Subject: Small steering servo for foam aircraft

We supply ready-wired parts to a large maker of model aircraft, and we need a sub-micro digital RC servo of the 9 g class for its foam planes. They take 200,000 a year. The price is reopened every January, so we need to buy at 2.90 euros or less, complete with levers and screw, and still have room to give.

The planes exist already. The servo drops through a slot of 23.2 x 12.4 mm, notched at one end to let the cable past, and is held by two 2 mm screws at 28.4 mm pitch, on the slot's long centreline. There is 18 mm below the mounting face and 19 mm above it, with lever and screw fitted. Everything together may weigh 11 g.

It must pull 1.5 kg at 10 mm from the shaft at stall on 4.8 V, turn 60 degrees in 0.12 s, and also run on 6 V. We need at least 160 degrees of travel. Customers push the lever on by hand, with about 30 N. Their old levers should still fit: 40 teeth, 4.8 mm over the tips and 4.5 mm at the roots.

Some planes use 1.0 mm wire rods, on one or both sides of the shaft, and want at least five lever lengths. Others use a clevis with a 1.5 mm pin on one side, and want at least two. The longest should be 12 mm or more in both cases.

The receiver is 50 mm from the servo's end. It has three 0.64 mm square pins at 2.54 mm pitch and sends the usual 1 to 2 ms pulses.

The planes live outdoors in damp grass and dust, but not in water. A jammed rudder must not burn the servo out.

## Design

## What the slot and the ratings ask

The pull is 1.5 x 9.81 x 10 mm = 0.147 N m. The speed is 60/0.12 = 500 deg/s. On 6 V the controller lets the stall torque rise by a quarter at most, to 0.184 N m, so that sizes the teeth. The rod then pulls 18 N at 10 mm.

A body of 22.8 x 12 mm leaves 0.2 mm a side in the slot. With walls of 0.8 mm beside the gears, 10.4 mm is left inside, so no wheel can be much over 10 mm.

## Fitting motor, gears and sensor into 12 mm

| Choice | Taken | Rejected, and why |
|---|---|---|
| Motor | upright, at one end | lying: needs a crown gear, and its 15.5 mm with shaft leaves 5.3 of the 20.8 mm inside, too little beside an 8.7 mm potentiometer |
| Reduction | four spur meshes, with the wheels on two axes | three meshes of 6.4:1: a 10 mm wheel then needs a pinion of about 1.6 mm, which leaves no wall round a 1.2 mm pin |
| Angle sensor | potentiometer under the output, on its axis | beside it: one more gear pair, whose backlash enters the reading |
| Gears | moulded nylon | brass: about 0.8 g of gears becomes 5 g, and the servo passes 11 g; cutting teeth also works against the price |
| Output bearing | plain, in the case's roof | ball bearing: another bought part; plain, the roof sees 13 MPa of the 100 it bears at a stall, with wear to be tested |

The output stands 6 mm from the end, about as near as its wheel and wall allow.

## A ratio for both pull and speed

The motor is a bought 8 x 10 x 12 mm brushed one, wound for 1.1 mN m at stall and 27,500 rpm free on 4.8 V. I assume 10% loss in each mesh, 66% efficiency overall. A ratio of 263 gives 1.1 x 263 x 0.66 = 191 mN m, and about 174 after the H-bridge's voltage drop. The free speed is 27,500/263 x 6 = 627 deg/s, or 565 with 10% off for drag, at which 60 degrees take 106.2 ms. Starting from rest adds 3.6e-9 kg m2 x 2,880 rad/s/0.001 N m = 10.4 ms, with the armature's inertia estimated. Together that is 117 ms. Ratios from about 225 to 270 meet both needs, and 263 leaves the larger margin to the pull.

A cooler winding in the same can, with 0.9 mN m and 22,000 rpm, gives just 147 mN m and 502 deg/s. Even at that speed throughout, 60 degrees take 0.1195 s. That leaves 0.5 ms for starting from rest and nothing for drag in the gears, so it misses the 0.12 s.

| Mesh | Teeth | Module | Wheel width | Wheel torque, 6 V stall | Root stress, pinion / wheel (estimate) |
|---|---|---|---|---|---|
| Motor to first gear | 9:48 | 0.2 | 0.9 mm | 5.1 mN m | 19 / 28 MPa |
| First to second | 9:40 | 0.25 | 1.2 mm | 20 mN m | 30 / 67 MPa |
| Second to third | 8:27 | 0.35 | 2.3 mm | 62 mN m | 56 / 72 MPa |
| Third to output | 7:23 | 0.4 | 3.5 mm | 184 mN m | 81 / 92 MPa |

Damp PA6 bears about 45 MPa and PA6-GF30 about 100. So the motor pinion and first gear are plain PA6, and the other three gears are glass-filled.

At full drive on 6 V the motor would stall at 174 x 6/4.8 = 218 mN m, and put 92 x 218/184 = 109 MPa on the output's teeth. So the controller reads its supply and gives the motor 5 V at most on average: 174 x 5/4.8 = 181 mN m.

## Holding the output at both ends

The output's 5.1 mm journal runs in the roof, over a length of about 1.3 mm. The load is worst on 6 V with the rod in the innermost lever hole, 4.9 mm out, where it pulls 38 N: (44 x 9.5 + 38 x 16.8)/12.2 = 87 N, or 13 MPa.

The potentiometer's 1.4 mm shaft carries the lower end. At the rated torque, with the rod 10 mm out and level with the spline's end, it takes about 12 N, and bends where it enters the gear: 12 x 7.7/0.27 = 340 MPa, and 430 on 6 V. With the rod in the innermost hole, 6 V gives 24 x 7.7/0.27 = 680 MPa. That is too much for brass, so I specify hardened stainless steel, which yields above 1,000 MPa. Fatigue at the innermost hole is still to be worked out.

The first and third gears turn on a hardened 1.2 mm pin, held in the deck and in the roof. As a freely supported beam it sees 35 x 7.4 x 2.4/9.8/0.17 = 370 MPa at the rated torque. The second gear runs free on the potentiometer's shaft.

A 30 N push on the spline goes through that shaft and its collar into the potentiometer's body, at 30/1.86 = 16 MPa, and on into the floor of its seat.

## Travel, stops and a jam

A lug on the output meets two ribs in the top case at 95 degrees either way, inside the potentiometer's 220 degrees. In a jam, the controller allows its 5 V for 2 s, at 5 V x 1.15 A or about 6 W, then an eighth of the full duty until the load eases: 6 V x 1.4 A/8, about 1 W.

## A case in three pieces

The middle case carries motor, potentiometer and pin, so the gear axes depend on one moulding at their lower ends. Its spigot has eight lands that centre the top case, which holds the upper ends. Both seams are stepped against dust, except at the lead and at a slit for prying.

| Piece | Material | Process | What it asks of the shape |
|---|---|---|---|
| Top, middle and bottom case | PA6-GF30 | injection moulding | 0.5 degree draft; fills the 0.8 mm walls |
| Motor pinion, first gear | PA6 | injection moulding | gate stub clear of running faces |
| Second, third, output gear | PA6-GF30 | injection moulding | gate sunk in a 0.3 mm dimple |
| Double and single horn | PA6 | injection moulding | flat outer face on the parting plane |
| Control board | FR4 | etched and reflowed in panels | parts on both faces, not in the model yet |
| Label | PET | die cut | 0.1 mm recess in the case |

At 200,000 a year, moulds with precision inserts for teeth, seats and lands are justified. The bores of the three free-running gears have 0.03 mm of play, which the general 0.1 mm tolerance would swallow, so they get limits of +0.045/-0.02.

## Horns, board and lead

The double horn has six 1.2 mm holes in each arm, 4.9 to 15.4 mm out. The single one has three of 1.7 mm, 5.2 to 13.3 mm out. Both are 0.03 mm tight on the spline, so they stay on before the 2 x 4 screw goes in.

The 18.8 x 9.8 mm board lies under motor and potentiometer and is soldered straight to their terminals, without wires. The three-core lead, about 60 mm long, leaves through the lower seam at the output end, which goes to the slot's notch. A rib in the seam squeezes its 1 mm cores to 0.75 mm as strain relief.

Bought parts are the motor, potentiometer, pin, screws, and lead with plug.

## Assembly and service

1. Press the pinion onto the motor.
2. Press potentiometer and pin into the middle case from above; push the motor in from below, between crush ribs.
3. Solder the lead to the board, then the board to the terminals.
4. Grease and stack the four gears; lower the top case.
5. Fit the cover, drive four 1 x 18 screws from below, and add the label.

The same four screws open the servo, and a slit in the lower seam takes a blade. The gears then lift out. Motor and potentiometer must be unsoldered.

## Check against the brief

| Target | Verdict |
|---|---|
| Slot and screws | met: 22.8 x 12 mm body, 2.4 mm holes at 28.4 mm |
| 18 mm below, 19 mm above | met: 15.7 mm, and 16.8 mm over the horn screw |
| 11 g complete | 9.7 g with both horns by estimate; to be weighed with the board's parts |
| 1.5 kg at 10 mm, 4.8 V | to be tested: 0.174 N m calculated, 0.147 needed |
| 60 degrees in 0.12 s | to be tested: 0.117 s calculated, with starting and 10% for drag |
| 6 V supply | not shown: with the motor held to 5 V, a stall puts an estimated 92 MPa on teeth that bear about 100; test damp gears, or widen the teeth |
| 160 degrees of travel | 190 between stops; travel on the receiver's pulses to be tested |
| 30 N push | to be tested: 16 MPa on the potentiometer's body |
| Old levers | same spline sizes; push fit to be tested |
| Rods and clevises | met: six and three lengths, longest 15.4 and 13.3 mm |
| Receiver | plug and lead met, with about 60 mm for the 50; pulse response to be tested |
| Damp and dust | to be tested: stepped seams, but no seals and an open 0.3 mm slit; first make the slit blind and coat the board |
| Jam | to be tested: power cut after 2 s |
| 2.90 euros | not costed: quotes must show the price and the room to give; served by nylon gears, plain bearings, no glue in the drive and no wires from board to motor or potentiometer |

Weak spots still open:

- The last three gears are above the 40 to 50 MPa that damp glass-filled nylon bears in fatigue. Endless stalls or a crash will strip them. I must ask the buyer for loads and life; above about 0.08 N m in steady use, they need wider teeth or a stronger material.
- Backlash at the output is about 2 degrees by estimate. The buyer has yet to say if that will do.
- At the worst of the moulding limits, some gear sets will open until their contact ratio falls below 1, to about 0.83 by estimate, and run rougher. Closer limits or longer teeth must cure this before moulds are cut.
- The case wall beside the screws is only about 0.55 mm at the middle case's upper rim. A filling study must prove it, or the screws and their holes get thinner; the motor leaves no room to move them inward.

design.py (build123d, millimetres) builds the pieces and their assembly, and ends with product, the parts list, where each made piece names the folder of its shop programs. Its other words: bodies: what moves as one, the first standing still; joins: how the copies of a body hold; joints: a tree, each at 0 in the pose drawn; stops: copies that meet at the end of a range; couples: gears, screws, belts and cables; cables: drawn only; order: each copy with the way it comes from, and how far; show: about six seconds of the product at work; beside: lies by the product; yearly: how many are made in a year; spec: the ratings, loads, sizes and flows of such a product; drives: what moves each axis; tools: tool points with their payload; tolerances: datums, sizes and fits that matter, by piece. Part 1 of 2:

FILE: design.py
"""Sub-micro digital servo, 9 g class, with its lead, two horns and horn screw."""

from collections import namedtuple
from math import acos, atan, cos, degrees, radians, sin, tan

from build123d import *


# Case. Heights are measured from the base, and the case parts are built in place.
CASE_L, CASE_W, CORNER_R, EDGE_R, END_R = 22.8, 12.0, 0.8, 0.3, 0.9
LOWER_SEAM, UPPER_SEAM, TAB_TOP, CASE_TOP, TURRET_TOP = 5.2, 15.7, 18.2, 22.8, 27.0
DRAFT, LEAD_IN = 0.5, 0.3
WALL, TURRET_WALL, FLOOR_T, INSIDE_R = 1.0, 0.8, 0.8, 0.25
MOTOR_HOLLOW_D, WHEEL_HOLLOW_D = 10.25, 10.4  # the walls are hollowed beside the motor and the wheels
ROOM_L, ROOM_W = CASE_L - 2 * WALL, CASE_W - 2 * WALL
STEP_H, LIP_T, STEP_PLAY, REBATE_H = 0.5, 0.45, 0.1, 0.65  # stepped joints between the case parts
SPIGOT_H, SPIGOT_RIM, SPIGOT_GAP, LAND_W, LAND_PITCH_X, LAND_PITCH_Y = 1.0, 0.6, 6.0, 1.2, 15.6, 4.8  # spigot that locates the top case
DECK_UNDER, DECK_TOP = 15.2, 16.0
CEILING, TURRET_CEILING = CASE_TOP - WALL, TURRET_TOP - TURRET_WALL
TAB_SPAN, TAB_PITCH, TAB_HOLE_D, TAB_SLOT_W, TAB_ROOT_R = 33.0, 28.4, 2.4, 1.3, 0.4
TAB_POCKET, TAB_POCKET_H, TAB_POCKET_PITCH_X, TAB_POCKET_PITCH_Y = 2.8, 1.2, 27.4, 7.0
TURRET_D, BOSS_D, WAIST_R, BUTTON_D, BUTTON_H, BUTTON_R = 11.75, 5.9, 0.4, 2.4, 0.2, 0.15
LABEL_X, LABEL_L, LABEL_W, LABEL_T, LABEL_R, LABEL_MARGIN = -7.1, 6.2, 10.2, 0.1, 0.5, 0.15
SLIT_Y, SLIT_W, SLIT_H = 1.5, 3.8, 0.3  # prying slit in the lower seam
SCREW_D, SCREW_L, SCREW_HEAD_D, SCREW_HEAD_H = 1.0, 18.0, 1.8, 0.6
SCREW_X, SCREW_Y, SCREW_CLEAR_D, SCREW_PILOT_D, SCREW_PILOT_L, POST, POST_R = 10.15, 4.75, 1.2, 0.8, 5.6, 1.35, 1.1
NOTCH, NOTCH_H = 2.25, 0.7  # corner notches for the screw heads
SCREW_PLACES = [(i * SCREW_X, j * SCREW_Y) for i in (-1, 1) for j in (-1, 1)]

# Gear train, 263:1; the grease on its teeth and journals isn't drawn
# Each flank runs from the tip circle down to the foot circle, where a full round root begins.
Gear = namedtuple("Gear", "module pressure_angle teeth shift tip_d foot_d")
# Stages from the motor to the output
PINIONS = [Gear(0.2, 25, 9, 0.6, 2.36, 1.61), Gear(0.25, 20, 9, 0.55, 2.96, 2.1), Gear(0.35, 25, 8, 0.5, 3.73, 2.52), Gear(0.4, 25, 7, 0.3, 3.75, 2.49)]
WHEELS = [Gear(0.2, 25, 48, -1.2, 9.66, 8.96), Gear(0.25, 20, 40, -1.05, 10.02, 9.38), Gear(0.35, 25, 27, -0.84, 9.65, 8.62), Gear(0.4, 25, 23, -0.28, 9.79, 8.55)]
WHEEL_WIDTHS = [0.9, 1.2, 2.3, 3.5]
RATIOS = [wheel.teeth / pinion.teeth for pinion, wheel in zip(PINIONS, WHEELS)]
# The contact ratios are 1.30, 1.37, 1.27 and 1.20, and stay over 1 until the centres open by 0.07, 0.08, 0.11 and 0.10; play and bending open the last by 0.07.
# Backlash is 0.07 in the first mesh, whose unfilled wheel swells in damp air, and 0.04 to 0.05 in the others.
TOOTH_THINNING, CENTRE_ALLOWANCE = 0.015, 0.02
CENTRES = [distance + CENTRE_ALLOWANCE for distance in (5.6, 6.0, 6.0, 6.0)]
# Teeth, seats and lands come from precision inserts. Bores, journal and thrust faces keep these limits on their drawn sizes; the rest of the mouldings keep 0.1.
RUNNING_LIMITS, SNUG_LIMITS, PINION_LIMITS = [-0.02, 0.045], [-0.03, 0.035], [-0.05, 0.015]
SOCKET_LIMITS, BEARING_LIMITS, JOURNAL_LIMITS = [-0.04, 0.04], [-0.04, 0.055], [-0.06, 0.02]
THRUST_LIMIT, FLAT_LIMIT = 0.05, 0.04
# A stack of gears floats by 0.2 at most, half of the gap between two wheels.
END_PLAY, WHEEL_GAP, DECK_GAP, RUNNING_PLAY, SOCKET_PLAY, POCKET_PLAY = 0.05, 0.4, 0.25, 0.03, 0.01, 0.1
# Interference of the motor's shaft in its pinion, of the pin in the deck, of the potentiometer in its seat and of its flat in the output gear
PINION_PRESS, PIN_PRESS, POT_PRESS, FLAT_GRIP = 0.02, 0.01, 0.03, 0.04
OUTPUT_X = CASE_L / 2 - 6.0
PIN_X = OUTPUT_X - CENTRES[3]
MOTOR_X = PIN_X - CENTRES[0]
WHEEL_Z = [DECK_TOP + DECK_GAP + sum(WHEEL_WIDTHS[:k]) + k * WHEEL_GAP for k in range(4)]
SOCKET_Z = WHEEL_Z[3] + WHEEL_WIDTHS[3] + 0.2  # underside of the pin's socket, the output's bearing and the stop ribs
PIN_D, PIN_L, PIN_Z, PIN_BOSS_D, THRUST_D = 1.2, 14.0, 12.4, 2.8, 2.4
PINION_Z, PINION_CAP = 15.95, 0.6
GATE_R, DIMPLE_D, DIMPLE_H = 2.4, 1.2, 0.3  # the gate's stub stays sunk in a dimple under each wheel

# Output
SPLINE_TOP, SPLINE_TEETH, SPLINE_D, SPLINE_ROOT_D, HORN_GRIP = 30.0, 40, 4.8, 4.5, 0.03
JOURNAL_D, JOURNAL_TOP, JOURNAL_PLAY = 5.1, 27.3, 0.06
BEARING_D, ROOF_PLAY = 6.5, 0.1  # collar under the roof, and the output's end play against it
HORN_PILOT_D, HORN_PILOT_L = 1.6, 3.7  # pilot hole for the horn screw
OUTPUT_HUB_D, OUTPUT_RIM_D, OUTPUT_RECESS, OUTPUT_GATE_R = 3.0, 5.4, 2.0, 3.1  # cored underside
TRAVEL, LUG_ANGLE, LUG_R, STOP_ANGLE, STOP_GAP = 95, 30, 4.8, 15, 0.15  # stop lug and its two ribs

# Motor: flat-sided can, size M10
MOTOR_D, MOTOR_FLATS, MOTOR_L, MOTOR_CAP_L = 10.0, 8.0, 12.0, 1.8
MOTOR_NOSE_D, MOTOR_NOSE_H, MOTOR_TAIL_D, MOTOR_TAIL_H = 4.0, 0.5, 3.4, 0.8
MOTOR_SHAFT_D, MOTOR_SHAFT_L, MOTOR_FLAT, MOTOR_FLAT_Z = 1.0, 2.7, 0.8, 15.8
MOTOR_TAG_Y, MOTOR_TAG_W, MOTOR_TAG_T = 3.3, 1.0, 0.2
RIB_D, RIB_L, RIB_TAPER, RIB_PITCH, RIB_CRUSH = 0.8, 6.0, 1.0, 3.0, 0.03  # crush ribs that grip the can
TAIL_BOSS_D, TAIL_BOSS_BORE, TAIL_GAP = 3.0, 1.6, 0.15  # boss in the cover that catches the motor if a crash shifts it in its ribs

# Potentiometer
POT_W, POT_BACK, POT_H, POT_ROUND, POT_SEAT_Z, POT_SEAT_WALL = 8.4, 4.5, 3.5, 3.5, 12.4, 0.8
POT_SHAFT_D, POT_COLLAR_D, POT_FLAT, POT_FLAT_Z, POT_SHAFT_TOP = 1.4, 2.1, 1.1, 24.0, 25.5
POT_LEG_X, POT_LEG_PITCH, POT_LEG_W, POT_TIP_W, POT_LEG_T = OUTPUT_X - 4.0, 2.4, 1.4, 0.6, 0.25
POT_EYE_D, POT_RETAINER_H, POT_CLEARANCE = 2.8, 0.4, 0.25

# Control board
BOARD_X0, BOARD_X1, BOARD_W, BOARD_T = -10.1, 8.7, 9.8, 0.8
MOTOR_END_CHAMFER, LEAD_END_CHAMFER = 2.2, 0.6  # clear of the corner posts
BOARD_Z = DECK_UNDER - MOTOR_L - BOARD_T
TAIL_HOLE_D, TAG_HOLE_D, LEG_HOLE_D, SOLDER_TAIL = 3.6, 1.2, 0.8, 0.5
PAD_X, PAD_PITCH = 7.35, 1.5
LEDGE_PITCH, LEDGE_L, LEDGE_REACH, LEDGE_GAP = 9.0, 1.0, 0.5, 0.15

# Lead and plug: universal three-way servo plug for 0.64 mm square pins at 2.54 mm pitch
WIRE_D = 1.0
GRIP_RIB_W, GRIP_RIB_H = 0.4, 0.25  # strain relief
LEAD_Z = LOWER_SEAM - WIRE_D / 2
PLUG_L, PLUG_W, PLUG_T, PLUG_PITCH, PLUG_PIN = 15.0, 7.8, 2.6, 2.54, 0.64
PLUG_GRIP_L, PLUG_BEVEL, PLUG_BAND_L, PLUG_RECESS, PLUG_NOSE, PLUG_EDGE_R = 5.0, 0.6, 4.0, 0.2, 0.8, 0.3
CAVITY, WINDOW_L, LATCH_L, LATCH_SLIT = 1.7, 2.0, 2.2, 0.25
CRIMP_X, CRIMP_D, CONTACT_SHEET = 1.5, 1.3, 0.2
PLUG_AT, PLUG_TURN = (73.9, 2.1), (64, 12, 0)

# Horns and their screw. Through a horn, the 2 x 4 screw enters the spline by 3.1; it only keeps the horn on, and the spline takes the torque.
HUB_D, HUB_H, ARM_T, ARM_ROOT_D, ARM_EDGE_R, HUB_EDGE_R = 7.3, 4.0, 1.5, 6.4, 0.3, 0.5
HORN_SOCKET_L, HORN_HOLE_D = 2.3, 2.3
HEAD_RECESS_D, HEAD_RECESS_L = 4.8, 0.8
DOUBLE_REACH, DOUBLE_TIP_D, DOUBLE_FIRST, DOUBLE_PITCH, DOUBLE_HOLES, DOUBLE_HOLE_D = 17.0, 3.8, 4.9, 2.1, 6, 1.2
SINGLE_REACH, SINGLE_TIP_D, SINGLE_FIRST, SINGLE_PITCH, SINGLE_HOLES, SINGLE_HOLE_D = 17.0, 4.6, 5.2, 4.05, 3, 1.7
DOUBLE_AT, SINGLE_AT, HORN_TURN = (1.4, -21.3, 0), (7.8, -32.7, 0), 183
HORN_SCREW_D, HORN_SCREW_L, FLANGE_D, FLANGE_T, DOME_D, DOME_H = 2.0, 4.0, 4.5, 0.4, 3.5, 1.2
HORN_SCREW_AT, HORN_SCREW_TURN = (1.7, -42.9), 3

UP = (Align.CENTER, Align.CENTER, Align.MIN)
DOWN = (Align.CENTER, Align.CENTER, Align.MAX)


def polar(radius, angle):
    return radius * cos(radians(angle)), radius * sin(radians(angle))


def level(z):
    return Plane.XY.offset(z)


def edges_at(shape, z):
    return [e for e in shape.edges() if abs(e.bounding_box().min.Z - z) < 1e-4 and abs(e.bounding_box().max.Z - z) < 1e-4]


def drafted(outline, start, end, end_r=0.0):
    """The outline drawn from the height start to the height end, narrowing on the way by the mould's draft, with the far edge rounded."""
    way = 1 if end > start else -1
    with BuildPart(mode=Mode.PRIVATE) as prism:
        for face in outline.faces():
            with BuildPart() as one:
                extrude(Pos(0, 0, start) * face, amount=abs(end - start), dir=(0, 0, way))
                draft([f for f in one.faces() if abs(f.normal_at().Z) < 0.5], Plane((0, 0, start), z_dir=(0, 0, way)), DRAFT)
                if end_r:
                    fillet(edges_at(one, end), end_r)
    return prism.part


def gear_outline(gear, phase=0.0):
    """Involute teeth with full round roots. With phase 0 a tooth points along +x, with 0.5 a gap."""
    involute = lambda angle: tan(angle) - angle
    pressure, pitch = radians(gear.pressure_angle), 360 / gear.teeth
    base, tip, foot = gear.module * gear.teeth / 2 * cos(pressure), gear.tip_d / 2, gear.foot_d / 2
    thickness = radians(90) + 2 * gear.shift * tan(pressure) - TOOTH_THINNING / gear.module
    slope = lambda r: acos(min(base / r, 1))
    half = lambda r: degrees(thickness / gear.teeth + involute(pressure) - involute(slope(r)))
    radii = [foot + (tip - foot) * (k / 6) ** 1.5 for k in range(7)]
    with BuildLine(mode=Mode.PRIVATE) as tooth:
        for side in (-1, 1):
            Spline([polar(r, side * half(r)) for r in radii])
        ThreePointArc(polar(tip, -half(tip)), (tip, 0), polar(tip, half(tip)))
        TangentArc(polar(foot, half(foot)), polar(foot, pitch - half(foot)), tangent=polar(-1, half(foot) - degrees(slope(foot))))
    with BuildSketch(mode=Mode.PRIVATE) as outline:
        make_face([edge.rotate(Axis.Z, (k + phase) * pitch) for k in range(gear.teeth) for edge in tooth.edges()])
    return outline.sketch


def spline_outline(grip=0.0):
    """The 40-tooth serration of the output, or smaller by grip that of a horn's socket."""
    pitch, tip, root = 360 / SPLINE_TEETH, (SPLINE_D - grip) / 2, (SPLINE_ROOT_D - grip) / 2
    tooth = [(root, -0.4), (tip, -0.1), (tip, 0.1), (root, 0.4)]
    with BuildSketch(mode=Mode.PRIVATE) as outline:
        Polygon(*[polar(r, (k + part) * pitch) for k in range(SPLINE_TEETH) for r, part in tooth], align=None)
    return outline.sketch


def sector(inner, outer, start, angle):
    with BuildSketch(mode=Mode.PRIVATE) as outline:
        with BuildLine():
            a, b = CenterArc((0, 0), inner, start, angle), CenterArc((0, 0), outer, start, angle)
            Line(a @ 0, b @ 0)
            Line(a @ 1, b @ 1)
        make_face()
    return outline.sketch


def case_outline():
    with BuildSketch(mode=Mode.PRIVATE) as outline:
        RectangleRounded(CASE_L, CASE_W, CORNER_R)
    return outline.sketch


def lip_outline(play=0.0):
    """The outside of the four lips between the corner posts at the lower seam."""
    with BuildSketch(mode=Mode.PRIVATE) as outline:
        Rectangle(2 * (SCREW_X - POST - LIP_T + play), ROOM_W + 2 * (LIP_T + play))
        Rectangle(ROOM_L + 2 * (LIP_T + play), 2 * (SCREW_Y - POST - LIP_T + play))
    return outline.sketch


def room_outline(inset=0.0):
    """The inside of the case between its walls and its four corner posts."""
    with BuildSketch(mode=Mode.PRIVATE) as outline:
        Rectangle(ROOM_L - 2 * inset, ROOM_W - 2 * inset)
        with GridLocations(2 * (SCREW_X + POST), 2 * (SCREW_Y + POST), 2, 2):
            RectangleRounded(4 * POST + 2 * inset, 4 * POST + 2 * inset, POST_R + inset, mode=Mode.SUBTRACT)
    return outline.sketch


def motor_room_outline():
    with BuildSketch(mode=Mode.PRIVATE) as outline:
        add(room_outline())
        with Locations((MOTOR_X, 0)):
            Circle(MOTOR_HOLLOW_D / 2)
        Rectangle(ROOM_L, CASE_W, mode=Mode.INTERSECT)
    return outline.sketch


def gear_room_outline():
    with BuildSketch(mode=Mode.PRIVATE) as outline:
        add(room_outline())
        with Locations((PIN_X, 0), (OUTPUT_X, 0)):
            Circle(WHEEL_HOLLOW_D / 2)
    return outline.sketch


def pot_outline(grow=0.0):
    """The potentiometer's body about its shaft: square at the legs and rounded toward the lead."""
    with BuildSketch(mode=Mode.PRIVATE) as outline:
        with Locations((-POT_BACK - grow, 0)):
            Rectangle(POT_BACK + POT_W / 2 + 2 * grow, POT_W + 2 * grow, align=(Align.MIN, Align.CENTER))
        fillet(outline.vertices().group_by(Axis.X)[-1], POT_ROUND + grow)
        fillet(outline.vertices().group_by(Axis.X)[0], 2 * INSIDE_R + grow)
    return outline.sketch


def flatted(d, across):
    """A shaft's section, measuring across from its flat to the far side."""
    with BuildSketch(mode=Mode.PRIVATE) as outline:
        Circle(d / 2)
        with Locations((across, 0)):
            Rectangle(d, d, mode=Mode.SUBTRACT)
    return outline.sketch


def motor_room(seam, floor):
    """The inside of the middle case or the bottom cover: a pocket hollowed round the motor, and a room with a rounded floor beyond it."""
    pocket_end = MOTOR_X + MOTOR_FLATS / 2
    with BuildPart(mode=Mode.PRIVATE) as room:
        for x, keep, floor_r in ((pocket_end + WALL / 2, Keep.BOTTOM, 0), (pocket_end, Keep.TOP, INSIDE_R)):
            with BuildSketch(mode=Mode.PRIVATE) as part:
                add(motor_room_outline())
                split(bisect_by=Plane.YZ.offset(x), keep=keep)
            add(drafted(part.sketch, seam, floor, floor_r))
    return room.part


def screw_holes():
    with BuildSketch(mode=Mode.PRIVATE) as holes, Locations(*SCREW_PLACES):
        Circle(SCREW_CLEAR_D / 2)
    return holes.sketch


def turret_outline(inset=0.0):
    """The turret round the output, merged with the boss over the gear pin."""
    big, small, apart = TURRET_D / 2 - inset, BOSS_D / 2 - inset, OUTPUT_X - PIN_X
    angle = lambda near, far: degrees(acos((apart ** 2 + (near + WAIST_R) ** 2 - (far + WAIST_R) ** 2) / (2 * apart * (near + WAIST_R))))
    at_turret, at_boss = angle(big, small), angle(small, big)
    with BuildSketch(mode=Mode.PRIVATE) as outline:
        with BuildLine():
            turret = CenterArc((OUTPUT_X, 0), big, at_turret - 180, 360 - 2 * at_turret)
            boss = CenterArc((PIN_X, 0), small, at_boss, 360 - 2 * at_boss)
            RadiusArc(turret @ 1, boss @ 0, WAIST_R)
            RadiusArc(boss @ 1, turret @ 0, WAIST_R)
        make_face()
    return outline.sketch


def make_top_case():
    with BuildPart() as case:
        # Body and mounting tabs, blended into each other, with a larger round over the motor end
        with BuildSketch(Plane.XZ), Locations((0, UPPER_SEAM)):
            for length, top in ((CASE_L, CASE_TOP), (TAB_SPAN, TAB_TOP)):
                Rectangle(length, top - UPPER_SEAM, align=(Align.CENTER, Align.MIN))
        extrude(amount=CASE_W / 2, both=True)
        draft([f for f in case.faces() if abs(f.normal_at().Z) < 0.5], level(UPPER_SEAM), DRAFT)
        fillet([e for e in case.edges() if UPPER_SEAM < e.center().Z < TAB_TOP - EDGE_R], CORNER_R)
        fillet([e for e in edges_at(case, TAB_TOP) if abs(e.center().X) < CASE_L / 2], TAB_ROOT_R)
        fillet(min(edges_at(case, CASE_TOP), key=lambda e: e.center().X), END_R)
        sides = case.faces().sort_by(Axis.Y)
        rim = [e for side in (sides[0], sides[-1]) for e in side.edges() if e.center().Z > TAB_TOP - EDGE_R]
        fillet([*rim, max(edges_at(case, CASE_TOP), key=lambda e: e.center().X)], EDGE_R)
        with BuildSketch(level(UPPER_SEAM)):
            with GridLocations(TAB_PITCH, 0, 2, 1):
                Circle(TAB_HOLE_D / 2)
            with GridLocations(TAB_SPAN, 0, 2, 1):
                Rectangle(TAB_SPAN - TAB_PITCH, TAB_SLOT_W)
        extrude(amount=TAB_TOP - UPPER_SEAM, mode=Mode.SUBTRACT)
        # The tabs are cored from below
        with BuildSketch(level(UPPER_SEAM)), GridLocations(TAB_POCKET_PITCH_X, TAB_POCKET_PITCH_Y, 2, 2):
            RectangleRounded(TAB_POCKET, TAB_POCKET, 2 * INSIDE_R)
        extrude(amount=TAB_POCKET_H, mode=Mode.SUBTRACT)
        # Turret, boss and the button over the pin's socket
        add(drafted(turret_outline(), CEILING, TURRET_TOP, EDGE_R))
        with Locations((PIN_X, 0, TURRET_TOP)):
            Cylinder(BUTTON_D / 2, BUTTON_H, align=UP)
        fillet(edges_at(case, TURRET_TOP + BUTTON_H), BUTTON_R)
        with BuildSketch(level(CASE_TOP)), Locations((LABEL_X, 0)):
            RectangleRounded(LABEL_L + 2 * LABEL_MARGIN, LABEL_W + 2 * LABEL_MARGIN, LABEL_R + LABEL_MARGIN)
        extrude(amount=-LABEL_T, mode=Mode.SUBTRACT)
        # Gear room
        add(drafted(gear_room_outline(), UPPER_SEAM, CEILING, INSIDE_R), mode=Mode.SUBTRACT)
        add(drafted(turret_outline(TURRET_WALL), CEILING - WALL, TURRET_CEILING, INSIDE_R), mode=Mode.SUBTRACT)
        # A collar that lengthens the output's bearing, and two ribs that stop the output's lug
        with BuildSketch(level(TURRET_CEILING)), Locations((OUTPUT_X, 0)):
            Circle(BEARING_D / 2)
            for start in (TRAVEL + LUG_ANGLE / 2, -TRAVEL - LUG_ANGLE / 2 - STOP_ANGLE):
                add(sector(JOURNAL_D / 2, (TURRET_D - TURRET_WALL) / 2, start, STOP_ANGLE))
        extrude(amount=SOCKET_Z - TURRET_CEILING)
        with Locations((OUTPUT_X, 0, SOCKET_Z)):
            Cylinder((JOURNAL_D + JOURNAL_PLAY) / 2, TURRET_TOP - SOCKET_Z, align=UP, mode=Mode.SUBTRACT)
            Cone(JOURNAL_D / 2 + LEAD_IN / 2, JOURNAL_D / 2, LEAD_IN / 2, align=UP, mode=Mode.SUBTRACT)
        # Socket for the gear pin
        with Locations((PIN_X, 0, SOCKET_Z)):
            Cylinder(THRUST_D / 2, TURRET_CEILING - SOCKET_Z, align=UP)
            Cylinder((PIN_D + SOCKET_PLAY) / 2, PIN_Z + PIN_L + POCKET_PLAY - SOCKET_Z, align=UP, mode=Mode.SUBTRACT)
            Cone(PIN_D / 2 + LEAD_IN / 2, PIN_D / 2, LEAD_IN / 2, align=UP, mode=Mode.SUBTRACT)
        # Pilot holes for the case screws
        with Locations(level(UPPER_SEAM)), Locations(*SCREW_PLACES):
            Cylinder(SCREW_PILOT_D / 2, SCREW_PILOT_L, align=UP, mode=Mode.SUBTRACT)
            Cone(SCREW_CLEAR_D / 2, SCREW_PILOT_D / 2, LEAD_IN, align=UP, mode=Mode.SUBTRACT)
    return case.part


def locating_land():
    """A land on a face that looks along +x, from the upper seam up to a lead-in at the spigot's top."""
    with BuildPart(mode=Mode.PRIVATE) as land:
        with BuildSketch(Plane.XZ):
            Polygon((-LEAD_IN, 0), (0, 0), (0, SPIGOT_H - LEAD_IN), (-LEAD_IN, SPIGOT_H), align=None)
        extrude(amount=LAND_W / 2, both=True)
    return land.part


def make_middle_case():
    seat_under, first_thrust = POT_SEAT_Z - WALL, WHEEL_Z[0] - END_PLAY
    with BuildPart() as case:
        add(drafted(case_outline(), LOWER_SEAM, UPPER_SEAM))
        # A spigot rises into the top case, and its eight lands locate that size for size
        with BuildSketch(level(UPPER_SEAM)):
            add(room_outline(inset=STEP_PLAY))
        extrude(amount=SPIGOT_H)
        chamfer(edges_at(case, UPPER_SEAM + SPIGOT_H), LEAD_IN / 2)
        for half_size, first, pitch in ((ROOM_L / 2, 0, LAND_PITCH_Y), (ROOM_W / 2, 90, LAND_PITCH_X)):
            with Locations(level(UPPER_SEAM)), PolarLocations(half_size, 2, first), GridLocations(0, pitch, 1, 2):
                add(locating_land())
        # The deck lies sunk inside the spigot, which has a gap on each side for the first wheel
        with BuildSketch(level(DECK_TOP)):
            add(room_outline(inset=STEP_PLAY + SPIGOT_RIM))
            split(bisect_by=Plane.YZ.offset(PIN_X), keep=Keep.BOTTOM)
            with Locations((PIN_X, 0)):
                Rectangle(SPIGOT_GAP, CASE_W)
        extrude(amount=SPIGOT_H, mode=Mode.SUBTRACT)
        # Motor pocket and board room, either side of a cross wall
        add(motor_room(LOWER_SEAM, DECK_UNDER), mode=Mode.SUBTRACT)
        with BuildSketch(level(LOWER_SEAM)):
            add(lip_outline(STEP_PLAY))
        extrude(amount=REBATE_H, mode=Mode.SUBTRACT)
        with BuildSketch(mode=Mode.PRIVATE) as cross_wall:
            with Locations((MOTOR_X + (MOTOR_FLATS + WALL) / 2 + POCKET_PLAY, 0)):
                Rectangle(WALL, ROOM_W + WALL)
        add(drafted(cross_wall.sketch, DECK_UNDER, DECK_UNDER - RIB_L))
        # Six crush ribs grip the motor's can, and a hole in the deck centres its nose
        off = RIB_D / 2 - RIB_CRUSH
        with Locations((MOTOR_X, 0, DECK_UNDER - RIB_L + RIB_TAPER)):
            for places in (GridLocations(MOTOR_FLATS + 2 * off, RIB_PITCH, 2, 2), GridLocations(0, MOTOR_D + 2 * off, 1, 2)):
                with places:
                    Cylinder(RIB_D / 2, RIB_L - RIB_TAPER, align=UP)
                    Cone(RIB_D / 8, RIB_D / 2, RIB_TAPER, align=DOWN)
        with Locations((MOTOR_X, 0, DECK_UNDER)):
            Cylinder((MOTOR_NOSE_D + RUNNING_PLAY) / 2, DECK_TOP - DECK_UNDER, align=UP, mode=Mode.SUBTRACT)
            Cone((MOTOR_NOSE_D + LEAD_IN) / 2, MOTOR_NOSE_D / 2, LEAD_IN / 2, align=UP, mode=Mode.SUBTRACT)
        # The potentiometer is pressed from above into a seat that keys it; the seat's floor takes a push on the spline
        with BuildSketch(mode=Mode.PRIVATE) as housing:
            Rectangle(ROOM_L + WALL, ROOM_W + WALL / 2)
            split(bisect_by=Plane.YZ.offset(OUTPUT_X - POT_BACK - POT_SEAT_WALL))
        add(drafted(housing.sketch, DECK_UNDER, seat_under))
        seat, mouth = (Pos(OUTPUT_X, 0) * pot_outline(grow) for grow in (-POT_PRESS / 2, LEAD_IN / 2))
        extrude(level(POT_SEAT_Z) * seat, amount=DECK_TOP - LEAD_IN - POT_SEAT_Z, mode=Mode.SUBTRACT)
        loft([level(DECK_TOP - LEAD_IN) * seat, level(DECK_TOP) * mouth], mode=Mode.SUBTRACT)
        extrude(level(DECK_TOP) * mouth, amount=SPIGOT_H, mode=Mode.SUBTRACT)
        # Opening for its legs and retaining ring
        with BuildSketch(mode=Mode.PRIVATE) as opening:
            with Locations((POT_LEG_X + POT_CLEARANCE / 2, 0)):
                RectangleRounded(POT_LEG_T + 3 * POT_CLEARANCE, 2 * (POT_LEG_PITCH + POT_CLEARANCE) + POT_LEG_W, INSIDE_R)
            with Locations((POT_LEG_X, 0)):
                Rectangle(OUTPUT_X - POT_LEG_X, POT_LEG_W + 2 * POT_CLEARANCE, align=(Align.MIN, Align.CENTER))
            with Locations((OUTPUT_X, 0)):
                Circle(POT_EYE_D / 2 + POT_CLEARANCE)
        extrude(level(seat_under) * opening.sketch, amount=WALL, mode=Mode.SUBTRACT)
        # Boss that the gear pin is pressed into, with a thrust face for the first gear
        with BuildSketch(mode=Mode.PRIVATE) as boss, Locations((PIN_X, 0)):
            Circle(PIN_BOSS_D / 2)
        add(drafted(boss.sketch, DECK_UNDER, PIN_Z - WALL))
        with Locations((PIN_X, 0, first_thrust)):
            Cylinder(THRUST_D / 2, first_thrust - DECK_TOP, align=DOWN)
            Cylinder((PIN_D - PIN_PRESS) / 2, first_thrust - PIN_Z, align=DOWN, mode=Mode.SUBTRACT)
            Cone((PIN_D - PIN_PRESS) / 2, (PIN_D + LEAD_IN) / 2, LEAD_IN, align=DOWN, mode=Mode.SUBTRACT)
        # Screw holes, cored from both ends
        for mouth in (LOWER_SEAM, UPPER_SEAM):
            add(drafted(screw_holes(), mouth, (LOWER_SEAM + UPPER_SEAM) / 2), mode=Mode.SUBTRACT)
    return case.part


def make_bottom_cover():
    with BuildPart() as cover:
        add(drafted(case_outline(), LOWER_SEAM, 0, EDGE_R / 2))
        add(motor_room(LOWER_SEAM, FLOOR_T), mode=Mode.SUBTRACT)
        # The floor steps up over the corner notches and keeps its thickness there
        with BuildSketch(level(FLOOR_T)):
            with GridLocations(CASE_L, CASE_W, 2, 2):
                RectangleRounded(2 * (NOTCH + FLOOR_T), 2 * (NOTCH + FLOOR_T), SCREW_HEAD_D / 2 + FLOOR_T)
            Rectangle(ROOM_L + WALL, ROOM_W + WALL, mode=Mode.INTERSECT)
        extrude(amount=NOTCH_H)
        # This boss stands clear of the motor's rear bearing, and keeps its nose from leaving the deck
        with BuildSketch(level(FLOOR_T)), Locations((MOTOR_X, 0)):
            Circle(TAIL_BOSS_D / 2)
            Circle(TAIL_BOSS_BORE / 2, mode=Mode.SUBTRACT)
        extrude(amount=DECK_UNDER - MOTOR_L - MOTOR_TAIL_H - TAIL_GAP - FLOOR_T)
        # Lips that enter the middle case
        with BuildSketch(level(LOWER_SEAM)):
            add(lip_outline())
            add(motor_room_outline(), mode=Mode.SUBTRACT)
        extrude(amount=STEP_H)
        # Ledges that back up the board, which hangs on the soldered terminals
        with Locations((0, 0, FLOOR_T)), GridLocations(LEDGE_PITCH, BOARD_W, 2, 2):
            Box(LEDGE_L, 2 * LEDGE_REACH, BOARD_Z - LEDGE_GAP - FLOOR_T, align=UP)
        # Notch for the lead, with a rib that squeezes it against the rim of the middle case
        with Locations((CASE_L / 2, 0, LOWER_SEAM - WIRE_D)):
            Box(3 * WALL, 3 * WIRE_D + STEP_PLAY, WIRE_D + STEP_H, align=UP, mode=Mode.SUBTRACT)
        with Locations((ROOM_L / 2 + LIP_T + STEP_PLAY + GRIP_RIB_W / 2, 0, LOWER_SEAM - WIRE_D)):
            Box(GRIP_RIB_W, 4 * WIRE_D, GRIP_RIB_H, align=UP)
        with Locations((-CASE_L / 2, SLIT_Y, LOWER_SEAM - SLIT_H)):
            Box(3 * WALL, SLIT_W, SLIT_H + STEP_H, align=UP, mode=Mode.SUBTRACT)
        with BuildSketch(), GridLocations(CASE_L, CASE_W, 2, 2):
            RectangleRounded(2 * NOTCH, 2 * NOTCH, SCREW_HEAD_D / 2)
        extrude(amount=NOTCH_H, mode=Mode.SUBTRACT)
        add(drafted(screw_holes(), LOWER_SEAM, NOTCH_H), mode=Mode.SUBTRACT)
    return cover.part


def make_motor_pinion():
    depth = DECK_UNDER + MOTOR_SHAFT_L - PINION_Z
    with BuildPart() as pinion:
        extrude(gear_outline(PINIONS[0]), amount=depth + PINION_CAP, dir=(0, 0, 1))
        # A flat takes the torque, and the closed end stops on the shaft's tip
        extrude(flatted(MOTOR_SHAFT_D - PINION_PRESS, MOTOR_FLAT - PINION_PRESS), amount=depth, mode=Mode.SUBTRACT)
        Cone(MOTOR_SHAFT_D / 2 + LEAD_IN / 10, MOTOR_SHAFT_D / 2 - LEAD_IN / 2, LEAD_IN, align=UP, mode=Mode.SUBTRACT)
    return pinion.part


def compound_gear(stage, top, shaft_d):
    """The wheel of one stage under the pinion of the next, running free on its shaft up to the height top."""
    height = top - END_PLAY - WHEEL_Z[stage]
    with BuildPart() as gear:
        extrude(gear_outline(WHEELS[stage], phase=0.5), amount=WHEEL_WIDTHS[stage], dir=(0, 0, 1))
        extrude(gear_outline(PINIONS[stage + 1]), amount=height, dir=(0, 0, 1))
        Cylinder((shaft_d + RUNNING_PLAY) / 2, height, align=UP, mode=Mode.SUBTRACT)
        Cone(shaft_d / 2 + LEAD_IN / 2, shaft_d / 2, LEAD_IN, align=UP, mode=Mode.SUBTRACT)
        with Locations((-GATE_R, 0)):
            Cylinder(DIMPLE_D / 2, DIMPLE_H, align=UP, mode=Mode.SUBTRACT)
    return gear.part


def make_first_gear():
    return compound_gear(0, WHEEL_Z[2], PIN_D)


def make_second_gear():
    return compound_gear(1, WHEEL_Z[3], POT_SHAFT_D)


def make_third_gear():
    return compound_gear(2, SOCKET_Z, PIN_D)


def make_output_gear():
    width = WHEEL_WIDTHS[3]
    shoulder, lug, journal, top = (z - WHEEL_Z[3] for z in (SOCKET_Z - ROOF_PLAY, TURRET_CEILING - STOP_GAP, JOURNAL_TOP, SPLINE_TOP))
    with BuildPart() as gear:
        extrude(gear_outline(WHEELS[3]), amount=width, dir=(0, 0, 1))
        Cylinder(BEARING_D / 2, shoulder, align=UP)
        Cylinder(JOURNAL_D / 2, journal, align=UP)
        chamfer(edges_at(gear, journal), (JOURNAL_D - SPLINE_D) / 3)
        with BuildPart():
            extrude(spline_outline(), amount=top)
            Cone(SPLINE_D / 2 - LEAD_IN + top, SPLINE_D / 2 - LEAD_IN, top, align=UP, mode=Mode.INTERSECT)
        # Stop lug, on top of the wheel where the case's ribs reach it
        with BuildSketch(level(width)):
            add(sector(BEARING_D / 2 + STOP_GAP, LUG_R, -LUG_ANGLE / 2, LUG_ANGLE))
        extrude(amount=lug - width)
        with BuildPart(mode=Mode.SUBTRACT) as recess:
            Cylinder(OUTPUT_RIM_D / 2, OUTPUT_RECESS, align=UP)
            Cylinder(OUTPUT_HUB_D / 2, OUTPUT_RECESS, align=UP, mode=Mode.SUBTRACT)
            fillet(edges_at(recess, OUTPUT_RECESS), 2 * INSIDE_R)
        with Locations((-OUTPUT_GATE_R, 0)):
            Cylinder(DIMPLE_D / 2, DIMPLE_H, align=UP, mode=Mode.SUBTRACT)
        # Bore with a flat that turns the potentiometer without play; its floor bears on the shaft's end
        Cylinder(POT_SHAFT_D / 2, POT_FLAT_Z + POCKET_PLAY - WHEEL_Z[3], align=UP, mode=Mode.SUBTRACT)
        Cone(POT_SHAFT_D / 2 + LEAD_IN / 2, POT_SHAFT_D / 2, LEAD_IN, align=UP, mode=Mode.SUBTRACT)
        extrude(flatted(POT_SHAFT_D, POT_FLAT - FLAT_GRIP), amount=POT_SHAFT_TOP - WHEEL_Z[3], mode=Mode.SUBTRACT)
        with Locations((0, 0, top)):
            Cylinder(HORN_PILOT_D / 2, HORN_PILOT_L, align=DOWN, mode=Mode.SUBTRACT)
            Cone(HORN_PILOT_D / 2, HORN_SCREW_D / 2, LEAD_IN, align=DOWN, mode=Mode.SUBTRACT)
    return gear.part


def horn(arms, reach, tip_d, first, pitch, holes, hole_d):
    """A horn on its outer face, with the splined socket up."""
    with BuildPart() as part:
        tip = reach - tip_d / 2
        tangent = degrees(acos((ARM_ROOT_D - tip_d) / 2 / tip))
        with BuildSketch(mode=Mode.PRIVATE) as arm:
            with BuildLine():
                root = CenterArc((0, 0), ARM_ROOT_D / 2, tangent, 360 - 2 * tangent)
                end = CenterArc((tip, 0), tip_d / 2, -tangent, 2 * tangent)
                Line(root @ 1, end @ 0)
                Line(end @ 1, root @ 0)
            make_face()
        for k in range(arms):
            with BuildPart() as blade:
                extrude(arm.sketch.rotate(Axis.Z, k * 360 / arms), amount=ARM_T)
                fillet(edges_at(blade, ARM_T), ARM_EDGE_R)
        with BuildSketch():
            Circle(HUB_D / 2)
        extrude(amount=HUB_H, taper=DRAFT)
        fillet(edges_at(part, HUB_H), HUB_EDGE_R)
        # The socket is a push fit, so the horn stays on before its screw goes in
        with BuildSketch(level(HUB_H)):
            add(spline_outline(HORN_GRIP))
        extrude(amount=-HORN_SOCKET_L, mode=Mode.SUBTRACT)
        with Locations((0, 0, HUB_H)):
            Cone(SPLINE_D / 2 - LEAD_IN, SPLINE_D / 2 + LEAD_IN / 3, LEAD_IN * 4 / 3, align=DOWN, mode=Mode.SUBTRACT)
        Cylinder(HORN_HOLE_D / 2, HUB_H, align=UP, mode=Mode.SUBTRACT)
        Cylinder(HEAD_RECESS_D / 2, HEAD_RECESS_L, align=UP, mode=Mode.SUBTRACT)
        for k in range(holes):
            with PolarLocations(first + k * pitch, arms):
                Cylinder(hole_d / 2, ARM_T, align=UP, mode=Mode.SUBTRACT)
    return part.part


def make_double_horn():
    return horn(2, DOUBLE_REACH, DOUBLE_TIP_D, DOUBLE_FIRST, DOUBLE_PITCH, DOUBLE_HOLES, DOUBLE_HOLE_D)


def make_single_horn():
    return horn(1, SINGLE_REACH, SINGLE_TIP_D, SINGLE_FIRST, SINGLE_PITCH, SINGLE_HOLES, SINGLE_HOLE_D)


def make_label():
    with BuildPart() as label:
        with BuildSketch():
            RectangleRounded(LABEL_L, LABEL_W, LABEL_R)
        extrude(amount=LABEL_T)
    return label.part


BOARD_SIDE = [(BOARD_X0, BOARD_W / 2 - MOTOR_END_CHAMFER), (BOARD_X0 + MOTOR_END_CHAMFER, BOARD_W / 2), (BOARD_X1 - LEAD_END_CHAMFER, BOARD_W / 2), (BOARD_X1, BOARD_W / 2 - LEAD_END_CHAMFER)]
BOARD_OUTLINE = [(x, -y) for x, y in BOARD_SIDE] + BOARD_SIDE[::-1]
TAG_PLACES = [(MOTOR_X, k * MOTOR_TAG_Y) for k in (-1, 1)]
LEG_PLACES = [(POT_LEG_X, k * POT_LEG_PITCH) for k in (-1, 0, 1)]


def make_control_board():
    with BuildPart() as board:
        with BuildSketch():
            Polygon(*BOARD_OUTLINE, align=None)
            for places, d in (([(MOTOR_X, 0)], TAIL_HOLE_D), (TAG_PLACES, TAG_HOLE_D), (LEG_PLACES, LEG_HOLE_D)):
                with Locations(*places):
                    Circle(d / 2, mode=Mode.SUBTRACT)
        extrude(amount=BOARD_T)
    return board.part


# Bought parts. The motor and the potentiometer have their origin on the face that seats in the case.
def motor_outline():
    with BuildSketch(mode=Mode.PRIVATE) as outline:
        Circle(MOTOR_D / 2)
        Rectangle(MOTOR_FLATS, 2 * MOTOR_D, mode=Mode.INTERSECT)
        fillet(outline.vertices(), 0.6)
    return outline.sketch


def make_motor():
    with BuildPart() as can:
        extrude(motor_outline(), amount=MOTOR_CAP_L - MOTOR_L)
        fillet(edges_at(can, 0), 0.4)
        Cylinder(MOTOR_NOSE_D / 2, MOTOR_NOSE_H, align=UP)
        Cylinder((MOTOR_SHAFT_D + RUNNING_PLAY) / 2, 2 * MOTOR_L, mode=Mode.SUBTRACT)
    return can.part


def make_motor_end_cap():
    with BuildPart() as cap:
        with BuildSketch(level(-MOTOR_L)):
            add(motor_outline())
        extrude(amount=MOTOR_CAP_L)
        with Locations((0, 0, -MOTOR_L)):
            Cylinder(MOTOR_TAIL_D / 2, MOTOR_TAIL_H, align=DOWN)
            Cylinder((MOTOR_SHAFT_D + RUNNING_PLAY) / 2, MOTOR_CAP_L, align=UP, mode=Mode.SUBTRACT)
    return cap.part


def make_motor_tags():
    with BuildPart() as tags:
        with Locations((0, 0, -MOTOR_L)), GridLocations(0, 2 * MOTOR_TAG_Y, 1, 2):
            Box(MOTOR_TAG_W, MOTOR_TAG_T, BOARD_T + SOLDER_TAIL, align=DOWN)
    return tags.part


def make_motor_shaft():
    with BuildPart() as shaft:
        with Locations((0, 0, MOTOR_FLAT_Z - DECK_UNDER)):
            Cylinder(MOTOR_SHAFT_D / 2, MOTOR_FLAT_Z - DECK_UNDER + MOTOR_L - POCKET_PLAY, align=DOWN)
        extrude(flatted(MOTOR_SHAFT_D, MOTOR_FLAT), amount=MOTOR_SHAFT_L)
        chamfer(edges_at(shaft, MOTOR_SHAFT_L), 0.1)
    return shaft.part


def make_potentiometer():
    with BuildPart() as body:
        extrude(pot_outline(), amount=POT_H)
        chamfer(edges_at(body, 0), LEAD_IN / 2)
        Cylinder((POT_SHAFT_D + RUNNING_PLAY) / 2, POT_H, align=UP, mode=Mode.SUBTRACT)
    return body.part


def make_potentiometer_shaft():
    with BuildPart() as shaft:
        with Locations((0, 0, -POT_LEG_T)):
            Cylinder(POT_SHAFT_D / 2, POT_FLAT_Z - POT_SEAT_Z + POT_LEG_T, align=UP)
            Cylinder(POT_COLLAR_D / 2, POT_RETAINER_H, align=DOWN)
        # This collar bears on the body, and the second gear rides on it
        with Locations((0, 0, POT_H)):
            Cylinder(POT_COLLAR_D / 2, WHEEL_Z[1] - END_PLAY - POT_SEAT_Z - POT_H, align=UP)
        extrude(flatted(POT_SHAFT_D, POT_FLAT), amount=POT_SHAFT_TOP - POT_SEAT_Z)
        chamfer(edges_at(shaft, POT_SHAFT_TOP - POT_SEAT_Z), 0.1)
    return shaft.part


def make_potentiometer_legs():
    length = POT_SEAT_Z - BOARD_Z - BOARD_T
    with BuildPart() as legs:
        with BuildSketch(Plane.YZ.offset(POT_LEG_X - OUTPUT_X)), GridLocations(POT_LEG_PITCH, 0, 3, 1):
            Rectangle(POT_LEG_W, length, align=(Align.CENTER, Align.MAX))
            Rectangle(POT_TIP_W, length + BOARD_T + SOLDER_TAIL, align=(Align.CENTER, Align.MAX))
        extrude(amount=POT_LEG_T / 2, both=True)
        # The middle leg is the wiper's: it runs on to an eye above the shaft's retaining ring
        with BuildSketch():
            Rectangle(OUTPUT_X - POT_LEG_X, POT_LEG_W, align=(Align.MAX, Align.CENTER))
            Circle(POT_EYE_D / 2)
            Circle((POT_SHAFT_D + RUNNING_PLAY) / 2, mode=Mode.SUBTRACT)
        extrude(amount=-POT_LEG_T)
    return legs.part


def make_gear_pin():
    with BuildPart() as pin:
        Cylinder(PIN_D / 2, PIN_L, align=UP)
        chamfer(pin.edges().filter_by(GeomType.CIRCLE), PIN_D / 10)
    return pin.part


def cross_recess(top, size):
    with BuildPart(mode=Mode.PRIVATE) as recess:
        with BuildSketch(level(top - size / 2)):
            Rectangle(size, size / 4)
            Rectangle(size / 4, size)
            Rectangle(size / 2.2, size / 2.2, rotation=45)
        extrude(amount=size / 2)
        with Locations((0, 0, top)):
            Cone(size / 6, size / 2, size / 2, align=DOWN, mode=Mode.INTERSECT)
    return recess.part


def make_case_screw():
    with BuildPart() as screw:
        Cylinder(SCREW_HEAD_D / 2, SCREW_HEAD_H, align=UP)
        fillet(edges_at(screw, SCREW_HEAD_H), SCREW_HEAD_H / 2)
        Cylinder(SCREW_D / 2, SCREW_L, align=DOWN)
        chamfer(edges_at(screw, -SCREW_L), SCREW_D / 6)
        add(cross_recess(SCREW_HEAD_H, SCREW_D), mode=Mode.SUBTRACT)
    return screw.part


def make_horn_screw():
    with BuildPart() as screw:
        Cylinder(FLANGE_D / 2, FLANGE_T, align=UP)
        fillet(edges_at(screw, FLANGE_T), FLANGE_T / 2)
        Cylinder(DOME_D / 2, FLANGE_T + DOME_H, align=UP)
        fillet(edges_at(screw, FLANGE_T + DOME_H), DOME_H * 0.8)
        Cylinder(HORN_SCREW_D / 2, HORN_SCREW_L, align=DOWN)
        chamfer(edges_at(screw, -HORN_SCREW_L), LEAD_IN)
        add(cross_recess(FLANGE_T + DOME_H, 2.6), mode=Mode.SUBTRACT)
    return screw.part


def make_plug_housing():
    """The wires enter at x = 0, and the latches face +z."""
    rear = (Align.MIN, Align.CENTER, Align.CENTER)
    face = (Align.MAX, Align.CENTER, Align.MIN)
    with BuildPart() as plug:
        Box(PLUG_L, PLUG_W, PLUG_T, align=rear)
        fillet(plug.edges(), PLUG_EDGE_R)
        # Two bevels key the plug in the receiver
        with BuildSketch(Plane.YZ.offset(PLUG_GRIP_L)), Locations((0, -PLUG_T / 2)), GridLocations(PLUG_W, 0, 2, 1):
            RegularPolygon(PLUG_BEVEL, 4)
        extrude(amount=PLUG_L, mode=Mode.SUBTRACT)
        with Locations((PLUG_L - PLUG_BAND_L, 0, PLUG_T / 2 - PLUG_RECESS)):
            Box(PLUG_L, PLUG_W, PLUG_T, align=face, mode=Mode.SUBTRACT)
        with GridLocations(0, PLUG_PITCH, 1, 3):
            Box(PLUG_L - PLUG_NOSE, CAVITY, CAVITY, align=rear, mode=Mode.SUBTRACT)
            Box(PLUG_L, PLUG_PIN + LEAD_IN, PLUG_PIN + LEAD_IN, align=rear, mode=Mode.SUBTRACT)
            # A window over each contact, and a latch between two slits behind it
            with Locations((PLUG_L - PLUG_BAND_L, 0, 0)):
                Box(WINDOW_L, CAVITY, PLUG_T, align=face, mode=Mode.SUBTRACT)
                with GridLocations(0, CAVITY - LATCH_SLIT, 1, 2):
                    Box(WINDOW_L + LATCH_L, LATCH_SLIT, PLUG_T, align=face, mode=Mode.SUBTRACT)
    return plug.part


def make_plug_contact():
    box_x = PLUG_L - PLUG_BAND_L - WINDOW_L
    rear = (Align.MIN, Align.CENTER, Align.CENTER)
    with BuildPart() as contact:
        with BuildSketch(Plane.YZ.offset(CRIMP_X)):
            Circle(CRIMP_D / 2)
        extrude(amount=box_x - CRIMP_X)
        with Locations((box_x, 0, 0)):
            Box(PLUG_L - PLUG_NOSE - box_x, CAVITY, CAVITY, align=rear)
        with Locations((box_x + CONTACT_SHEET, 0, 0)):
            Box(PLUG_L, PLUG_PIN, PLUG_PIN, align=rear, mode=Mode.SUBTRACT)
    return contact.part


PLUG_CORNER = (Rot(*PLUG_TURN) * Pos(PLUG_L, -PLUG_W / 2, PLUG_BEVEL - PLUG_T / 2)).position
PLUG_PLACE = Location((*PLUG_AT, -PLUG_CORNER.Z), PLUG_TURN)
SCREW_LEAN = degrees(atan((FLANGE_D - HORN_SCREW_D) / 2 / (HORN_SCREW_L - LEAD_IN)))
HORN_SCREW_PLACE = Location((*HORN_SCREW_AT, FLANGE_D / 2 * cos(radians(SCREW_LEAN))), (0, 0, HORN_SCREW_TURN)) * Rot(0, SCREW_LEAN - 90, 0) * Rot(0, 0, 20)


def core(k, colour):
    """One core of the lead, k = -1, 0 or 1 across the ribbon, from its pad through the notch to its contact."""
    along = list(Plane(PLUG_PLACE).x_dir)
    in_plug = lambda x: list((PLUG_PLACE * Pos(x, k * PLUG_PITCH, 0)).position)
    ribbon = lambda x, y, z, roll, way: ["case", [x, y + k * WIRE_D * cos(radians(roll)), z + k * WIRE_D * sin(radians(roll))], way]
    return {"d": WIRE_D, "finish": colour, "through": [
        ["case", [PAD_X - 0.5, k * PAD_PITCH, BOARD_Z + BOARD_T + WIRE_D / 2], [1, 0, 0.35]],
        ribbon(ROOM_L / 2, 0, LEAD_Z, 0, [1, 0, 0]),
        ribbon(CASE_L / 2 + 3, 0, LEAD_Z, 0, [1, 0, 0]),
        ribbon(25, -0.3, 4.4, 0, [1, -0.02, 0]),
        ribbon(45, 0, 4.5, 15, [1, 0.03, 0]),
        ribbon(66, 0.8, 4.6, 30, [1, 0.06, 0.05]),
        ["case", in_plug(-0.5), along],
        ["case", in_plug(CRIMP_X), along],
    ]}

if __name__ == "__main__":
    case_screw, plug_contact = make_case_screw(), make_plug_contact()
    assembly = Compound(children=[
        Location((0, 0, 0)) * make_middle_case(),  # Middle case-1
        Location((0, 0, 0)) * make_top_case(),  # Top case-1
        Location((0, 0, 0)) * make_bottom_cover(),  # Bottom cover-1
        *[Location((x, y, NOTCH_H), (180, 0, 0)) * case_screw for x, y in SCREW_PLACES],  # Case screw
        Location((LABEL_X, 0, CASE_TOP - LABEL_T)) * make_label(),  # Label-1
        Location((MOTOR_X, 0, DECK_UNDER)) * make_motor(),  # Motor-1
        Location((MOTOR_X, 0, DECK_UNDER)) * make_motor_end_cap(),  # Motor end cap-1
        Location((MOTOR_X, 0, DECK_UNDER)) * make_motor_tags(),  # Motor tags-1
        Location((MOTOR_X, 0, DECK_UNDER)) * make_motor_shaft(),  # Motor shaft-1
        Location((MOTOR_X, 0, PINION_Z)) * make_motor_pinion(),  # Motor pinion-1
        Location((PIN_X, 0, PIN_Z)) * make_gear_pin(),  # Gear pin-1
        Location((PIN_X, 0, WHEEL_Z[0])) * make_first_gear(),  # First gear-1
        Location((OUTPUT_X, 0, WHEEL_Z[1])) * make_second_gear(),  # Second gear-1
        Location((PIN_X, 0, WHEEL_Z[2])) * make_third_gear(),  # Third gear-1
        Location((OUTPUT_X, 0, WHEEL_Z[3])) * make_output_gear(),  # Output gear-1
        Location((OUTPUT_X, 0, POT_SEAT_Z)) * make_potentiometer(),  # Potentiometer-1
        Location((OUTPUT_X, 0, POT_SEAT_Z)) * make_potentiometer_shaft(),  # Potentiometer shaft-1
        Location((OUTPUT_X, 0, POT_SEAT_Z)) * make_potentiometer_legs(),  # Potentiometer legs-1
        Location((0, 0, BOARD_Z)) * make_control_board(),  # Control board-1
        PLUG_PLACE * make_plug_housing(),  # Plug housing-1
        *[PLUG_PLACE * Pos(0, k * PLUG_PITCH, 0) * plug_contact for k in (-1, 0, 1)],  # Plug contact
        Location(DOUBLE_AT, (0, 0, HORN_TURN)) * make_double_horn(),  # Double horn-1
        Location(SINGLE_AT, (0, 0, HORN_TURN)) * make_single_horn(),  # Single horn-1
        HORN_SCREW_PLACE * make_horn_screw(),  # Horn screw-1
    ])

MOTOR = "brushed DC motor M10, 8 x 10 x 12, 1 mm shaft with a flat, 6 V at most; at 4.8 V 27500 rpm free, 1.1 mN m and 1.1 A at stall"
POTENTIOMETER = "feedback potentiometer 5k linear, 220 deg, 1.4 mm hardened stainless shaft with a flat"
PLUG = "receiver plug, universal 3-way, 2.54 mm pitch, for 6 V 3 A supply and signal, crimped on a 28 AWG ribbon lead"
MOTOR_PARTS = ["Motor-1", "Motor end cap-1", "Motor tags-1", "Motor shaft-1"]
RATED_TORQUE, RATED_ARM, HORN_PUSH = 0.147, 10, 30
ABOVE, BELOW = [0, 0, 1], [0, 0, -1]


def thrust_face(x, y, z):
    return {"at": [x, y, z], "place": THRUST_LIMIT}


def gear_tolerances(stage, top, shaft_d):
    """A compound gear's bore, and its height from the wheel's underside."""
    height = top - END_PLAY - WHEEL_Z[stage]
    bore = [0, 0, height / 2]
    return {"datums": [[GATE_R, 0, 0], bore], "features": [{"at": bore, "size": RUNNING_LIMITS}, thrust_face(shaft_d / 2 + LEAD_IN, 0, height)]}


product = {
    "name": "Sub-micro digital servo, 9 g",
    "yearly": 200000,
    "pieces": {
        # The case is glass-filled nylon, which fills the thin walls beside the gears and the screws
        "Top case": {"folder": "top_case", "material": "PA6-GF30", "finish": "black plastic"},
        "Middle case": {"folder": "middle_case", "material": "PA6-GF30", "finish": "black plastic"},
        "Bottom cover": {"folder": "bottom_cover", "material": "PA6-GF30", "finish": "black plastic"},
        "Label": {"folder": "label", "material": "PET", "finish": "#b4b8c2 plastic"},
        # Root stress at a stall on 6 V, with notch and bore, pinion and wheel of each stage: 19 and 28, 30 and 67, 56 and 72, 81 and 92 MPa; a fifth less at the rated torque.
        # Damp PA6 bears 45 MPa and PA6-GF30 100, so the last three gears are glass-filled. They stand a stall, but not a crash or endless stalls
        "Motor pinion": {"folder": "motor_pinion", "material": "PA6", "finish": "white plastic"},
        "First gear": {"folder": "first_gear", "material": "PA6", "finish": "#e8e8d8 plastic"},
        "Second gear": {"folder": "second_gear", "material": "PA6-GF30", "finish": "#e8e8d8 plastic"},
        "Third gear": {"folder": "third_gear", "material": "PA6-GF30", "finish": "#e8e8d8 plastic"},
        "Output gear": {"folder": "output_gear", "material": "PA6-GF30", "finish": "#dcdcbe plastic"},
        "Double horn": {"folder": "double_horn", "material": "PA6", "finish": "#e4e2ea plastic"},
        "Single horn": {"folder": "single_horn", "material": "PA6", "finish": "#e4e2ea plastic"},
        "Control board": {"folder": "control_board", "material": "FR4", "finish": "green plastic"},
        "Gear pin": {"bought": "hardened dowel pin 1.2 m6 x 14, 58 HRC, ground", "material": "steel", "finish": "steel", "grams": 0.12},
        "Case screw": {"bought": "miniature tapping screw 1 x 18, pan head, cross recess", "material": "steel", "finish": "nickel", "grams": 0.12,
                       "threads": [{"male": True, "d": SCREW_D, "pitch": -0.25, "from": [0, 0, 5 - SCREW_L], "to": [0, 0, -SCREW_L]}]},
        "Horn screw": {"bought": "tapping screw 2 x 4, flanged pan head, cross recess", "material": "steel", "finish": "nickel", "grams": 0.19,
                       "threads": [{"male": True, "d": HORN_SCREW_D, "pitch": -0.6, "from": [0, 0, 0], "to": [0, 0, -HORN_SCREW_L]}]},
        # The can's mass includes the magnets and the armature, which aren't drawn
        "Motor": {"bought": MOTOR, "material": "steel", "finish": "zinc steel", "grams": 2.6},
        "Motor end cap": {"bought": MOTOR, "material": "PA6", "finish": "black plastic", "grams": 0.18},
        "Motor tags": {"bought": MOTOR, "material": "brass", "finish": "tin", "grams": 0.004},
        "Motor shaft": {"bought": MOTOR, "material": "steel", "finish": "steel", "grams": 0.09},
        "Potentiometer": {"bought": POTENTIOMETER, "material": "PBT", "finish": "#4cae62 plastic", "grams": 0.34},
        # This shaft is the output's lower support. Mesh and rod together bend it with 340 MPa at the rated torque and 430 at the peak, too much for brass
        "Potentiometer shaft": {"bought": POTENTIOMETER, "material": "stainless steel 420", "finish": "steel", "grams": 0.19},
        "Potentiometer legs": {"bought": POTENTIOMETER, "material": "brass", "finish": "tin", "grams": 0.09},
        "Plug housing": {"bought": PLUG, "material": "PBT", "finish": "black plastic", "grams": 0.2},
        "Plug contact": {"bought": PLUG, "material": "phosphor bronze", "finish": "nickel", "grams": 0.06},
    },
    "tolerances": {
        "Middle case": {"features": [
            {"at": [PIN_X, 0, DECK_UNDER], "size": SNUG_LIMITS},
            {"at": [MOTOR_X, 0, UPPER_SEAM], "size": BEARING_LIMITS},
            thrust_face(PIN_X - THRUST_D / 2 + LEAD_IN, 0, WHEEL_Z[0] - END_PLAY),
            thrust_face(OUTPUT_X + POT_EYE_D, 0, POT_SEAT_Z)]},
        "Top case": {"features": [
            {"at": [PIN_X, 0, TURRET_CEILING], "size": SOCKET_LIMITS},
            {"at": [OUTPUT_X, 0, TURRET_CEILING], "size": BEARING_LIMITS},
            thrust_face(PIN_X - THRUST_D / 2 + LEAD_IN, 0, SOCKET_Z),
            thrust_face(OUTPUT_X + BEARING_D / 2 - LEAD_IN, 0, SOCKET_Z)]},
        "Motor pinion": {"features": [{"at": [0, 0, MOTOR_SHAFT_L / 2], "size": PINION_LIMITS}]},
        "First gear": gear_tolerances(0, WHEEL_Z[2], PIN_D),
        "Second gear": gear_tolerances(1, WHEEL_Z[3], POT_SHAFT_D),
        "Third gear": gear_tolerances(2, SOCKET_Z, PIN_D),
        "Output gear": {"datums": [[0, 0, POT_SHAFT_TOP - WHEEL_Z[3]], [0, 0, OUTPUT_RECESS / 2]], "features": [
            {"at": [0, 0, OUTPUT_RECESS / 2], "d": POT_SHAFT_D, "size": SNUG_LIMITS},
            {"at": [POT_FLAT - FLAT_GRIP - POT_SHAFT_D / 2, 0, (POT_FLAT_Z + POT_SHAFT_TOP) / 2 - WHEEL_Z[3]], "place": FLAT_LIMIT},
            {"at": [JOURNAL_D / 2, 0, TURRET_CEILING - WHEEL_Z[3]], "size": JOURNAL_LIMITS},
            thrust_face(BEARING_D / 2 - LEAD_IN, 0, SOCKET_Z - ROOF_PLAY - WHEEL_Z[3]),
            thrust_face(OUTPUT_HUB_D / 2 - LEAD_IN, 0, 0)]},
    },
    "bodies": {
        "case": ["Middle case-1"],
        "output": ["Output gear-1", "Potentiometer shaft-1"],
        "third gear": ["Third gear-1"],
        "second gear": ["Second gear-1"],
        "first gear": ["First gear-1"],
        "rotor": ["Motor shaft-1", "Motor pinion-1"],
    },
    "joins": [
        ["Potentiometer-1", "Middle case-1", "press"],
        ["Motor-1", "Middle case-1", "press"],
        ["Gear pin-1", "Middle case-1", "press"],
        ["Motor pinion-1", "Motor shaft-1", "press"],
        ["Label-1", "Top case-1", "glue"],
        ["Motor tags-1", "Control board-1", "solder"],
        ["Potentiometer legs-1", "Control board-1", "solder"],
    ],
    "joints": [
        {"name": "output", "type": "hinge", "on": "case", "moves": "output", "at": [OUTPUT_X, 0, TURRET_CEILING], "axis": ABOVE, "range": [-TRAVEL, TRAVEL]},
        {"name": "third gear", "type": "hinge", "on": "case", "moves": "third gear", "at": [PIN_X, 0, WHEEL_Z[2]], "axis": ABOVE},
        # The second gear runs on the potentiometer's shaft, which turns with the output about the same axis
        {"name": "second gear", "type": "hinge", "on": "case", "moves": "second gear", "at": [OUTPUT_X, 0, WHEEL_Z[1]], "axis": ABOVE},
        {"name": "first gear", "type": "hinge", "on": "case", "moves": "first gear", "at": [PIN_X, 0, WHEEL_Z[0]], "axis": ABOVE},
        {"name": "rotor", "type": "hinge", "on": "case", "moves": "rotor", "at": [MOTOR_X, 0, DECK_UNDER], "axis": ABOVE},
    ],
    "stops": [{"joint": "output", "at": end, "between": ["Output gear-1", "Top case-1"]} for end in (-TRAVEL, TRAVEL)],
